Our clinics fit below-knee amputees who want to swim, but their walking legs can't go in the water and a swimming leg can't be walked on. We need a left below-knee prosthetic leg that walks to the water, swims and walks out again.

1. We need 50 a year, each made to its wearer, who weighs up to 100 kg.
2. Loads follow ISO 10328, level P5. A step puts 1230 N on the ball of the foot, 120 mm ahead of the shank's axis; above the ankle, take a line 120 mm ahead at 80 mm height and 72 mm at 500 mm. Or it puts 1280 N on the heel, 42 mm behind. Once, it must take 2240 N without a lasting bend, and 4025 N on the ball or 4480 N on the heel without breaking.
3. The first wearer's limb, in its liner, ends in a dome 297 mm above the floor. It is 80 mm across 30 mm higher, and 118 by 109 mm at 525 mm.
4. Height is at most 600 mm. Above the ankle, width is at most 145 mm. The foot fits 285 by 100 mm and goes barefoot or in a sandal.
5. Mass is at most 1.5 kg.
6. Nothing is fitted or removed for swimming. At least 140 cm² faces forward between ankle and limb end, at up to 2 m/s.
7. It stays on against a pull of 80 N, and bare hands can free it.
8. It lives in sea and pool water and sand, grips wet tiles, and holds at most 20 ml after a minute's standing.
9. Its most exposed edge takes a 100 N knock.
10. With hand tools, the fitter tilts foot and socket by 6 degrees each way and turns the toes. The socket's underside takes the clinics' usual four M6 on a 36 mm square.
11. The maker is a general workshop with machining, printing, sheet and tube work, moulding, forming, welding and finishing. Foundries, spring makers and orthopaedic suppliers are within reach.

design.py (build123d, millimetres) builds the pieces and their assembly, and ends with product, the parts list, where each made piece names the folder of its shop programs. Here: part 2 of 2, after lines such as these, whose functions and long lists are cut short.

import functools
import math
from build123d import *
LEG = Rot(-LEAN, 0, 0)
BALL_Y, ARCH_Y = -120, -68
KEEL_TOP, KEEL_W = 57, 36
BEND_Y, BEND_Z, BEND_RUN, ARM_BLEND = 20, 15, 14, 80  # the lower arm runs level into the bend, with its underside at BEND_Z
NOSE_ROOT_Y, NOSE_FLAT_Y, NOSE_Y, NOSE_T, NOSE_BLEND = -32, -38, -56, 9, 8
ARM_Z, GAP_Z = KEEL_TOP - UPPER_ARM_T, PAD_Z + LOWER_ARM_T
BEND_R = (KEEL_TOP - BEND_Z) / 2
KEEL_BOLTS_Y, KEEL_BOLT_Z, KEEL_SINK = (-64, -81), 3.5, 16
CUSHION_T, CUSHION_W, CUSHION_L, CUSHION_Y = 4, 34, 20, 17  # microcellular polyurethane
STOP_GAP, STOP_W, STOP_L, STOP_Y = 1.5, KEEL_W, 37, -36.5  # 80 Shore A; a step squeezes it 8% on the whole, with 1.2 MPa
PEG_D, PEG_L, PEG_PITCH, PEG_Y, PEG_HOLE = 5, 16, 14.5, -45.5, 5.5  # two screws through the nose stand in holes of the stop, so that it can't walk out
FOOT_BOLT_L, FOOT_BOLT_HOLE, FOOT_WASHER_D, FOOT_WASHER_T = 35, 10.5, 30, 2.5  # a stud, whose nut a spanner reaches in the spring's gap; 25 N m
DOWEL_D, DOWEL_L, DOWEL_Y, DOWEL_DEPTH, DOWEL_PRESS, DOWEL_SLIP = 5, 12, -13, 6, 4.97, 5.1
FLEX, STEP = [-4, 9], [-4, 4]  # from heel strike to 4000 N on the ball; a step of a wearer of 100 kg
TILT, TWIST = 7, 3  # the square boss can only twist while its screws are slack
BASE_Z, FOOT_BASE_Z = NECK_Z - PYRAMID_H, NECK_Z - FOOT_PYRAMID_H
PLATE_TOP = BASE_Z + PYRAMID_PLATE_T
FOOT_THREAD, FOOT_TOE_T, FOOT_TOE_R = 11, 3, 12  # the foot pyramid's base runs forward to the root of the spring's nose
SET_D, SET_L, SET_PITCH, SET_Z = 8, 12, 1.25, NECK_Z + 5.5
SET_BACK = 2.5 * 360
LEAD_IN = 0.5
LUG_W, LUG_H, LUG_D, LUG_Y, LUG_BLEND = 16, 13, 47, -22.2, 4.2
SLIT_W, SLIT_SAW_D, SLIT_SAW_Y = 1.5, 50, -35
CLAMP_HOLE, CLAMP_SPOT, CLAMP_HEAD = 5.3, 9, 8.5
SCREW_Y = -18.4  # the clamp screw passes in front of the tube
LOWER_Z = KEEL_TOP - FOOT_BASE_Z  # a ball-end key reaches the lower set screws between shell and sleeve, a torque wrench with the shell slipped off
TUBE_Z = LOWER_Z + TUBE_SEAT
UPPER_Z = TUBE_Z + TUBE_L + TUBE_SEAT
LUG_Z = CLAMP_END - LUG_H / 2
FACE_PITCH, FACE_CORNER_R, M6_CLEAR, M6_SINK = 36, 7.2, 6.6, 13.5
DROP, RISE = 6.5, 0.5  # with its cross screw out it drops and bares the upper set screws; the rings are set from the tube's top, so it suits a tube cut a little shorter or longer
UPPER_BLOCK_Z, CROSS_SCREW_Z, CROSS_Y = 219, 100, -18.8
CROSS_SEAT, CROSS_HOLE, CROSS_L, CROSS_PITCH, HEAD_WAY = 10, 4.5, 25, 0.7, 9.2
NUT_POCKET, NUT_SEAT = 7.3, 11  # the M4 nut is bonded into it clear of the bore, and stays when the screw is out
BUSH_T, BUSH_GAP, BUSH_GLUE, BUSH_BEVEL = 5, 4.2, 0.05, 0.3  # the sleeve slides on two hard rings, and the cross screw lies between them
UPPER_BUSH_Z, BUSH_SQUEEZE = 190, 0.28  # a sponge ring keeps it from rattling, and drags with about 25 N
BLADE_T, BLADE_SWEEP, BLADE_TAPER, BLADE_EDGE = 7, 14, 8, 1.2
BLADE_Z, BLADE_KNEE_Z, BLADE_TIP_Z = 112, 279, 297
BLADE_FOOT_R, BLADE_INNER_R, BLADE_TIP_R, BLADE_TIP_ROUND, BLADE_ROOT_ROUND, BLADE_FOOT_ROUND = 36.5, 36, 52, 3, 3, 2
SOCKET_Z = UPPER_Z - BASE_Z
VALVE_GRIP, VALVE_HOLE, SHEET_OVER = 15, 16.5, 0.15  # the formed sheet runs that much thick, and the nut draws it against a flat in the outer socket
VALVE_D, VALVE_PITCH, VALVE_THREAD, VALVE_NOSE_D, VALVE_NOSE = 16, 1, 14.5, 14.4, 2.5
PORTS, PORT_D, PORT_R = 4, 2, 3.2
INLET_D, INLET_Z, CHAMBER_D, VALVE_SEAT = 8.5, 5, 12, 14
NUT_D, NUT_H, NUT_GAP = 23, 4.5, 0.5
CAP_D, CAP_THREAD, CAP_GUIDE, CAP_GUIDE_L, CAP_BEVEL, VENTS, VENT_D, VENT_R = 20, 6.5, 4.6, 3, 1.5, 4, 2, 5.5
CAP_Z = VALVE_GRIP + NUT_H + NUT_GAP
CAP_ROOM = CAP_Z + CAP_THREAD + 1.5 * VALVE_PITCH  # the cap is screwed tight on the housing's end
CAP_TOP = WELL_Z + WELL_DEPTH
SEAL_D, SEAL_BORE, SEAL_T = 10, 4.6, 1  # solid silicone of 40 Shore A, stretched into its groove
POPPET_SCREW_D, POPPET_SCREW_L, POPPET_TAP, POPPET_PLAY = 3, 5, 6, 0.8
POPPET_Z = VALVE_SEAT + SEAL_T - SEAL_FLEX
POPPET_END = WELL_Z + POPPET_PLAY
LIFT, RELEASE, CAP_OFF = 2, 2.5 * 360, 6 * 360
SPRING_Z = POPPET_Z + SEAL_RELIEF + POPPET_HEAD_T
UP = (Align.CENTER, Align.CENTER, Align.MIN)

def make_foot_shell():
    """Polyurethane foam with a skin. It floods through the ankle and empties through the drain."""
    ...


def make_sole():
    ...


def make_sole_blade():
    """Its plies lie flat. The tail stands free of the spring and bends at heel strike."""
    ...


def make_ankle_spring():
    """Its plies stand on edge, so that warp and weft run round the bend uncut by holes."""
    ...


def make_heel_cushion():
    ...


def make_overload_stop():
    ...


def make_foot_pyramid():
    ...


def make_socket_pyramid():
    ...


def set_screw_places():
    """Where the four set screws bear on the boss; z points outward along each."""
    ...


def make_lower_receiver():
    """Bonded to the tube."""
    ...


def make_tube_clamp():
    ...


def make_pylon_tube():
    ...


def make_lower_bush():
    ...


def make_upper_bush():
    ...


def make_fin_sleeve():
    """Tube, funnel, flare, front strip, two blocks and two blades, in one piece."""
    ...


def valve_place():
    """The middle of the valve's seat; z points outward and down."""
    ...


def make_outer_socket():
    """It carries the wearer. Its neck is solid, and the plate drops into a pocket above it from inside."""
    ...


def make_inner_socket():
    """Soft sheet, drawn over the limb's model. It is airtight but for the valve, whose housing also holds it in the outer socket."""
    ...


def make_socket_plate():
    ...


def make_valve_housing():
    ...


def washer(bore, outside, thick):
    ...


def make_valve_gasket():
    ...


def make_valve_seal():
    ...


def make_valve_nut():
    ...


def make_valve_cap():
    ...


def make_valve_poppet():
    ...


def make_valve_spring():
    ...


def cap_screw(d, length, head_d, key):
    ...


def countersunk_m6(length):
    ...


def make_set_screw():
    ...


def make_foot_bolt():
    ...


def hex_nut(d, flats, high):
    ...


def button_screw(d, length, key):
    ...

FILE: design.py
def lock_nut(d, flats, hexagon, high):
    with BuildPart() as nut:
        with BuildSketch():
            RegularPolygon(flats / 2, 6, major_radius=False)
        extrude(amount=hexagon)
        with Locations((0, 0, hexagon)):
            Cone(0.47 * flats, 0.4 * flats, high - hexagon, align=UP)
        Hole(d / 2)
    return nut.part


def make_dowel():
    with BuildPart() as dowel:
        Cylinder(DOWEL_D / 2, DOWEL_L, align=UP)
        chamfer(dowel.edges().filter_by(GeomType.CIRCLE), 0.5)
    return dowel.part


def at(place, x=0.0, y=0.0, z=0.0):
    return list((place * Pos(x, y, z)).position)


def way(place, x=0.0, y=0.0, z=0.0):
    return list((place * Pos(x, y, z)).position - place.position)


if __name__ == "__main__":
    lower, upper, valve = LEG * Pos(0, 0, LOWER_Z), LEG * Pos(0, 0, UPPER_Z) * Rot(0, 180, 0), LEG * valve_place()
    set_places = [joint * place for joint in (lower, upper) for place in set_screw_places()]
    face_places = [upper * Pos(0, 0, PLATE_TOP) * place for place in GridLocations(FACE_PITCH, FACE_PITCH, 2, 2).locations]
    set_screw, keel_screw, face_screw = make_set_screw(), countersunk_m6(35), countersunk_m6(16)
    peg, peg_places = button_screw(PEG_D, PEG_L, 3), [LEG * Pos(0, PEG_Y, ARM_Z + NOSE_T) * place for place in GridLocations(PEG_PITCH, 0, 2, 1).locations]
    keel_washer, keel_nut = washer(6.4, 12, 1.6), lock_nut(6, 10, 5.2, 7)
    lower_bush, flip, cross = make_lower_bush(), Rot(180, 0, 0), LEG * Pos(0, CROSS_Y, CROSS_SCREW_Z)

    assembly = Compound(children=[
        Location() * make_foot_shell(),  # Foot shell-1
        Location() * make_sole(),  # Sole-1
        LEG * make_sole_blade(),  # Sole blade-1
        LEG * make_ankle_spring(),  # Ankle spring-1
        LEG * Pos(0, CUSHION_Y, BEND_Z - CUSHION_T) * make_heel_cushion(),  # Heel cushion-1
        LEG * Pos(0, STOP_Y, GAP_Z + STOP_GAP) * make_overload_stop(),  # Overload stop-1
        *[place * peg for place in peg_places],  # Stop screw
        *[LEG * Pos(0, y, KEEL_BOLT_Z) * flip * keel_screw for y in KEEL_BOLTS_Y],  # Keel screw
        *[LEG * Pos(0, y, GAP_Z) * keel_washer for y in KEEL_BOLTS_Y],  # Keel washer
        *[LEG * Pos(0, y, GAP_Z + 1.6) * keel_nut for y in KEEL_BOLTS_Y],  # Keel nut
        lower * make_foot_pyramid(),  # Foot pyramid-1
        LEG * Pos(0, DOWEL_Y, KEEL_TOP + DOWEL_DEPTH - DOWEL_L) * make_dowel(),  # Dowel-1
        LEG * Pos(0, 0, KEEL_TOP + FOOT_THREAD - LEAD_IN) * make_foot_bolt(),  # Foot bolt-1
        LEG * Pos(0, 0, ARM_Z) * flip * washer(FOOT_BOLT_HOLE, FOOT_WASHER_D, FOOT_WASHER_T),  # Foot washer-1
        LEG * Pos(0, 0, ARM_Z - FOOT_WASHER_T) * flip * hex_nut(10, 16, 8.4),  # Foot nut-1
        lower * make_lower_receiver(),  # Lower receiver-1
        *[place * Pos(0, 0, SET_L) * set_screw for place in set_places],  # Set screw
        LEG * Pos(0, 0, TUBE_Z) * make_pylon_tube(),  # Pylon tube-1
        *[LEG * Pos(0, 0, CROSS_SCREW_Z + z) * lower_bush for z in (-BUSH_GAP / 2 - BUSH_T, BUSH_GAP / 2)],  # Lower bush
        LEG * Pos(0, 0, UPPER_BUSH_Z) * make_upper_bush(),  # Upper bush-1
        LEG * make_fin_sleeve(),  # Fin sleeve-1
        cross * Pos(CROSS_SEAT, 0, 0) * Rot(0, 90, 0) * button_screw(4, CROSS_L, 2.5),  # Cross screw-1
        cross * Pos(-NUT_SEAT, 0, 0) * Rot(0, -90, 0) * hex_nut(4, 7, 3.2),  # Cross nut-1
        upper * make_tube_clamp(),  # Tube clamp-1
        upper * Pos(LUG_W / 2, SCREW_Y, LUG_Z) * Rot(0, 90, 0) * cap_screw(5, 16, CLAMP_HEAD, 4),  # Clamp screw-1
        upper * make_socket_pyramid(),  # Socket pyramid-1
        *[place * face_screw for place in face_places],  # Socket screw
        LEG * Pos(0, 0, SOCKET_Z) * make_socket_plate(),  # Socket plate-1
        LEG * make_outer_socket(),  # Outer socket-1
        LEG * make_inner_socket(),  # Inner socket-1
        valve * make_valve_housing(),  # Valve housing-1
        valve * make_valve_gasket(),  # Valve gasket-1
        valve * Pos(0, 0, VALVE_GRIP) * make_valve_nut(),  # Valve nut-1
        valve * make_valve_cap(),  # Valve cap-1
        valve * make_valve_poppet(),  # Valve poppet-1
        valve * Pos(0, 0, POPPET_Z - SEAL_T) * make_valve_seal(),  # Valve seal-1
        valve * Pos(0, 0, SPRING_Z) * make_valve_spring(),  # Valve spring-1
        valve * Pos(0, 0, POPPET_END) * button_screw(POPPET_SCREW_D, POPPET_SCREW_L, 2),  # Poppet screw-1
    ])

    up, down, out, inward, across = way(LEG, z=1), way(LEG, z=-1), way(valve, z=1), way(valve, z=-1), [1, 0, 0]
    copies = lambda name, first, last: [f"{name}-{k}" for k in range(first, last + 1)]
    made = lambda folder, material, finish, **more: {"folder": folder, "material": material, "finish": finish, **more}
    bought = lambda name: {"bought": name, "material": "stainless steel 316", "finish": "stainless steel"}
    strong = lambda name: {"bought": name, "material": "duplex stainless steel 1.4462, class 12.9", "finish": "stainless steel"}
    adapter = lambda name, grams, *threads: {"bought": f"prosthetic {name}, Ti-6Al-4V, waterproof, for a wearer of 136 kg", "material": "titanium Ti-6Al-4V", "finish": "titanium",
                                             "grams": grams, "threads": list(threads)}
    thread = lambda male, d, pitch, start, end: {"male": male, "d": d, "pitch": pitch, "from": start, "to": end}
    set_threads = [thread(False, SET_D, SET_PITCH, at(place, z=SET_L - SET_D), at(place, z=SET_L)) for place in set_screw_places()]
    set_screws = [f"{joint} screw {k}" for joint in ("lower", "upper") for k in range(1, 5)]
    slack = lambda names, angle=SET_BACK: {name: angle for name in names}
    cross_out = 360 * math.ceil(CROSS_L / CROSS_PITCH)
    alignment = {"tilt": [-TILT, TILT], "lean": [-TILT, TILT], "turn": [-TWIST, TWIST]}
    screw_in = lambda k: {"put": [f"Set screw-{k + 1}"], "from": way(set_places[k], z=1), "travel": 20}

    product = {
        "name": "The Fin, amphibious below-knee prosthesis",
        "yearly": 50,
        "pieces": {
            "Foot shell": made("foot_shell", "foam", "black plastic"),  # self-skinning polyurethane
            "Sole": made("sole", "rubber CR", "black rubber"),
            "Sole blade": made("sole_blade", "phenolic laminate", "black plastic"),
            "Ankle spring": made("ankle_spring", "phenolic laminate", "black plastic"),
            "Heel cushion": made("heel_cushion", "foam", "dark grey rubber"),
            "Overload stop": made("overload_stop", "rubber CR", "black rubber"),
            "Pylon tube": made("pylon_tube", "titanium Ti-6Al-4V", "titanium"),
            "Lower bush": made("lower_bush", "phenolic laminate", "black plastic"),
            "Upper bush": made("upper_bush", "foam", "black rubber"),  # closed-cell EPDM sponge
            "Fin sleeve": made("fin_sleeve", "ASA", "#4a4a4c plastic"),
            "Socket plate": made("socket_plate", "aluminium 6061-T6", "aluminium"),
            "Outer socket": made("outer_socket", "ASA", "#141416 paint"),
            "Inner socket": made("inner_socket", "LDPE", "white plastic"),
            "Valve housing": made("valve_housing", "acetal (POM)", "black plastic",
                                  threads=[thread(True, VALVE_D, VALVE_PITCH, [0, 0, CAP_ROOM - VALVE_NOSE], [0, 0, CAP_ROOM - VALVE_THREAD])]),
            "Valve gasket": made("valve_gasket", "silicone", "white rubber"),
            "Valve nut": made("valve_nut", "acetal (POM)", "black plastic", threads=[thread(False, VALVE_D, VALVE_PITCH, [0, 0, 0], [0, 0, NUT_H])]),
            "Valve cap": made("valve_cap", "acetal (POM)", "black plastic", threads=[thread(False, VALVE_D, VALVE_PITCH, [0, 0, CAP_Z], [0, 0, CAP_Z + CAP_THREAD])]),
            "Valve poppet": made("valve_poppet", "stainless steel 316", "stainless steel"),
            "Valve spring": made("valve_spring", "stainless steel 316", "stainless steel"),
            "Valve seal": made("valve_seal", "silicone", "white rubber"),
            "Foot pyramid": adapter("foot adapter with pyramid, M10", 70, thread(False, 10, 1.5, [0, 0, FOOT_BASE_Z], [0, 0, FOOT_BASE_Z + FOOT_THREAD])),
            "Lower receiver": adapter("bond-on pyramid receiver for 30 mm tube", 60, *set_threads),
            "Tube clamp": adapter("tube clamp adapter 30 mm", 70, *set_threads, thread(False, 5, 0.8, [-SLIT_W / 2, SCREW_Y, LUG_Z], [-LUG_W / 2, SCREW_Y, LUG_Z])),
            "Socket pyramid": adapter("four-hole socket adapter with pyramid", 50),
            "Keel screw": bought("ISO10642 M6x35"),
            "Keel washer": bought("ISO7089 M6"),
            "Keel nut": bought("ISO7040 M6"),
            "Stop screw": bought(f"ISO7380 M{PEG_D}x{PEG_L}"),
            "Dowel": bought(f"ISO2338 {DOWEL_D}x{DOWEL_L}"),
            "Foot bolt": bought(f"ROD M10x{FOOT_BOLT_L}"),
            "Foot washer": bought(f"large washer ISO7093 M10, {FOOT_WASHER_D} x {FOOT_WASHER_T}"),
            "Foot nut": bought("ISO4032 M10"),
            "Set screw": strong(f"ISO4026 M{SET_D}x{SET_L}"),
            "Cross screw": bought(f"ISO7380 M4x{CROSS_L}"),
            "Cross nut": bought("ISO4032 M4"),
            "Clamp screw": strong("ISO4762 M5x16"),
            "Socket screw": strong("ISO10642 M6x16"),
            "Poppet screw": bought(f"ISO7380 M{POPPET_SCREW_D}x{POPPET_SCREW_L}"),
        },
        "bodies": {
            "foot": ["Foot shell-1", "Sole-1", "Sole blade-1", "Ankle spring-1"],
            "ankle": ["Foot pyramid-1", "Dowel-1", "Foot bolt-1", "Foot washer-1", "Foot nut-1"],
            "pylon": ["Lower receiver-1", "Pylon tube-1", *copies("Lower bush", 1, 2), "Upper bush-1"],
            "clamp": ["Tube clamp-1", "Clamp screw-1"],
            "fin": ["Fin sleeve-1", "Cross nut-1"],
            "cross screw": ["Cross screw-1"],
            "socket": ["Socket pyramid-1", *copies("Socket screw", 1, 4), "Socket plate-1", "Outer socket-1", "Inner socket-1",
                       "Valve housing-1", "Valve gasket-1", "Valve nut-1"],
            "cap": ["Valve cap-1", "Valve spring-1"],
            "poppet": ["Valve poppet-1", "Valve seal-1", "Poppet screw-1"],
            **{name: [f"Set screw-{k + 1}"] for k, name in enumerate(set_screws)},
        },
        "joins": [  # threadlocker also holds and seals the set screws, the foot bolt with its nut, and the cross, socket and poppet screws
            ["Sole-1", "Foot shell-1", "glue"], ["Heel cushion-1", "Sole blade-1", "glue"], ["Overload stop-1", "Ankle spring-1", "glue"],
            ["Dowel-1", "Foot pyramid-1", "press"], ["Pylon tube-1", "Lower receiver-1", "glue"], ["Socket plate-1", "Outer socket-1", "glue"],
            *[[bush, "Lower receiver-1", "glue"] for bush in copies("Lower bush", 1, 2)], ["Upper bush-1", "Pylon tube-1", "glue"], ["Cross nut-1", "Fin sleeve-1", "glue"],
        ],
        "joints": [
            # Spring, stop, cushion and blade bend along their length, and no one axis is there
            {"name": "ankle flex", "type": "hinge", "on": "foot", "moves": "ankle", "at": at(LEG, 0, BEND_Y - BEND_RUN, BEND_Z + BEND_R), "axis": across, "range": FLEX,
             "flexes": "Ankle spring-1"},
            # A fitter backs one set screw off and runs the opposite one in, so that the joint is never loose; 15 N m locks it
            {"name": "lower alignment", "type": "ball", "on": "ankle", "moves": "pylon", "at": at(lower), "axis": up, "range": alignment,
             "after": slack(set_screws[:4]), "holds_by": ["Set screw-1", "Foot pyramid-1"]},
            # It turns only while the clamp screw is slack; 9 N m on that screw locks it
            {"name": "toe direction", "type": "hinge", "on": "pylon", "moves": "clamp", "at": at(upper, z=LUG_Z), "axis": up, "holds_by": ["Tube clamp-1", "Pylon tube-1"]},
            {"name": "sleeve", "type": "slide", "on": "clamp", "moves": "fin", "at": at(upper, z=LUG_Z), "axis": up, "range": [-DROP, RISE],
             "after": {"cross screw": cross_out}, "holds_by": ["Fin sleeve-1", "Upper bush-1"]},
            {"name": "cross screw", "type": "screw", "on": "fin", "moves": "cross screw", "at": at(cross, x=-NUT_SEAT), "axis": across, "pitch": CROSS_PITCH,
             "range": [0, cross_out], "comes_out": True},
            {"name": "upper alignment", "type": "ball", "on": "clamp", "moves": "socket", "at": at(upper), "axis": up, "range": alignment,
             "after": {"cross screw": cross_out, "sleeve": -DROP, **slack(set_screws[4:])}, "holds_by": ["Set screw-5", "Socket pyramid-1"]},
            # The poppet follows the cap once the play under its screw is taken up
            {"name": "release", "type": "screw", "on": "socket", "moves": "cap", "at": at(valve, z=CAP_Z + CAP_THREAD / 2), "axis": out, "pitch": VALVE_PITCH,
             "range": [0, CAP_OFF], "comes_out": True, "holds_by": ["Valve cap-1", "Valve housing-1"]},
            {"name": "valve", "type": "slide", "on": "cap", "moves": "poppet", "at": at(valve, z=CAP_ROOM), "axis": out, "range": [0, LIFT]},
            # Each set screw also follows the boss inward, and comes right out
            *[{"name": name, "type": "screw", "on": "pylon" if k < 4 else "clamp", "moves": name, "at": at(place, z=SET_L / 2), "axis": way(place, z=1),
               "pitch": SET_PITCH, "range": [0, SET_BACK]} for k, (name, place) in enumerate(zip(set_screws, set_places))],
        ],
        "drives": [],  # the wearer moves it, and a hex key sets it
        "stops": [
            {"joint": "sleeve", "at": -DROP, "between": ["Fin sleeve-1", "Clamp screw-1"]},
            {"joint": "sleeve", "at": RISE, "between": ["Fin sleeve-1", "Tube clamp-1"]},
            {"joint": "release", "at": 0, "between": ["Valve cap-1", "Valve housing-1"]},
            {"joint": "valve", "at": 0, "between": ["Valve seal-1", "Valve housing-1"]},
            {"joint": "valve", "at": LIFT, "between": ["Valve poppet-1", "Valve cap-1"]},
        ],
        "springs": [{"copy": "Valve spring-1", "from": ["cap", at(valve, z=CAP_ROOM)], "to": ["poppet", at(valve, z=SPRING_Z)]}],
        "order": [
            {"put": ["Ankle spring-1"]},
            {"put": ["Foot washer-1"], "from": across, "travel": 40},
            {"put": ["Foot nut-1"], "from": across, "travel": 35},
            {"group": "foot pyramid", "steps": [{"put": ["Foot pyramid-1"]}, {"put": ["Dowel-1", "Foot bolt-1"], "from": down, "travel": 15}]},
            {"put": ["@foot pyramid"], "from": up, "travel": 30},
            {"group": "blade", "steps": [{"put": ["Sole blade-1"]}, {"put": ["Heel cushion-1"], "from": up, "travel": 15}]},
            {"put": ["@blade"], "from": down, "travel": 30},
            {"put": copies("Keel screw", 1, 2), "from": down, "travel": 35},
            {"put": copies("Keel washer", 1, 2), "from": up, "travel": 30},

            {"put": copies("Keel nut", 1, 2), "from": up, "travel": 30},
            {"put": ["Overload stop-1"], "from": across, "travel": 40},
            {"put": copies("Stop screw", 1, 2), "from": up, "travel": 25},
            {"group": "pylon", "steps": [
                {"put": ["Lower receiver-1"]},
                {"put": copies("Lower bush", 1, 2), "from": up, "travel": 35},
                {"put": ["Pylon tube-1"], "from": up, "travel": 40},
                {"put": ["Upper bush-1"], "from": up, "travel": 60}]},
            {"put": ["@pylon"], "from": up, "travel": 30},
            *[screw_in(k) for k in range(4)],
            {"put": ["Foot shell-1"], "from": up, "travel": 250},
            {"put": ["Sole-1"], "from": [0, 0, -1], "travel": 30},
            {"group": "fin", "steps": [{"put": ["Fin sleeve-1"]}, {"put": ["Cross nut-1"], "from": [-1, 0, 0], "travel": 25}]},
            {"put": ["@fin"], "from": up, "travel": 180},
            {"group": "socket", "steps": [
                {"put": ["Outer socket-1"]},
                {"put": ["Socket plate-1"], "from": up, "travel": 280},
                {"put": ["Socket pyramid-1"], "from": down, "travel": 20},
                {"put": copies("Socket screw", 1, 4), "from": down, "travel": 40},
                {"put": ["Inner socket-1"], "from": up, "travel": 270},
                {"group": "housing", "steps": [{"put": ["Valve housing-1"]}, {"put": ["Valve gasket-1"], "from": out, "travel": 30}]},
                {"put": ["@housing"], "path": [way(valve, z=-40), way(LEG, z=220)]},
                {"put": ["Valve nut-1"], "from": out, "travel": 20},
                {"group": "poppet", "steps": [
                    {"put": ["Valve poppet-1"]},
                    {"put": ["Valve seal-1"], "from": inward, "travel": 8},
                    {"put": ["Valve spring-1"], "from": out, "travel": 25},
                    {"put": ["Valve cap-1"], "from": out, "travel": 25},
                    {"put": ["Poppet screw-1"], "from": out, "travel": 12}]},
                {"put": ["@poppet"], "from": out, "travel": 25},
                {"put": ["Tube clamp-1"], "from": down, "travel": 30},
                *[screw_in(k) for k in range(4, 8)]]},
            {"put": ["@socket"], "from": up, "travel": 100},
            {"put": ["Clamp screw-1"], "from": way(upper, x=1), "travel": 40},
            {"put": ["Cross screw-1"], "from": across, "travel": 40},
        ],
        "show": [
            {"move": {"valve": LIFT}, "seconds": 0.3},
            {"move": {"valve": 0}, "seconds": 0.2},
            *[{"move": {"ankle flex": angle}, "seconds": 0.45} for angle in (*STEP, STEP[0], FLEX[1])],
            {"move": {"ankle flex": 0, "cross screw": cross_out}, "seconds": 0.5},
            {"move": {"sleeve": -DROP}, "seconds": 0.3},
            {"move": slack(set_screws), "seconds": 0.3},
            {"move": {"lower alignment.tilt": TILT, "upper alignment.tilt": -TILT}, "seconds": 0.4},
            {"move": {"lower alignment.tilt": 0, "upper alignment.tilt": 0}, "seconds": 0.3},
            {"move": {"lower alignment.lean": TILT, "upper alignment.lean": -TILT}, "seconds": 0.4},
            {"move": {"lower alignment.lean": 0, "upper alignment.lean": 0}, "seconds": 0.3},
            {"move": slack(set_screws, 0), "seconds": 0.3},
            {"move": {"sleeve": 0}, "seconds": 0.3},
            {"move": {"toe direction": 30, "cross screw": 0}, "seconds": 0.5},
            {"move": {"toe direction": 0, "release": RELEASE}, "seconds": 0.4},
            {"move": {"release": 0}, "seconds": 0.3},
        ],
        "carries": [{"on": ["Outer socket-1"], "newtons": 1230}],  # the limb bears on the socket's walls, with a step of a wearer of 100 kg
        "spec": {
            "grams": 1500,
            "size": [None, None, 540],
            "mates": [["Socket pyramid-1", f"holes {FACE_PITCH}"]],
            "loads": [  # toe-off as in ISO 10328 P5, on a line from the ball of the foot to a point ahead of the knee
                {"on": "Outer socket-1", "newtons": 1230, "way": way(LEG, y=-0.114, z=-1), "at": at(LEG, 0, -72, 500)},
                {"on": "Sole blade-1", "newtons": 1230, "way": up, "at": at(LEG, 0, BALL_Y, -4)},
                {"on": "Sole blade-1", "newtons": 1280, "way": up, "at": at(LEG, 0, 42, 4)},  # heel strike
                {"on": "Fin sleeve-1", "newtons": 100, "way": way(LEG, y=1), "at": at(LEG * Rot(0, 0, BLADE_SWEEP), BLADE_TIP_R, 0, BLADE_TIP_Z - BLADE_TIP_ROUND)},  # a knock on a ladder
            ],
            "flows": [{"of": "air", "bar": 0.2, "in": at(valve, x=PORT_R, z=INLET_Z - 2), "out": at(valve, x=VENT_R, z=CAP_TOP - 1), "open": {joint: opened}, "shut": {joint: 0}, "bore": 1.5}
                      for joint, opened in (("valve", LIFT), ("release", RELEASE))],
        },
    }
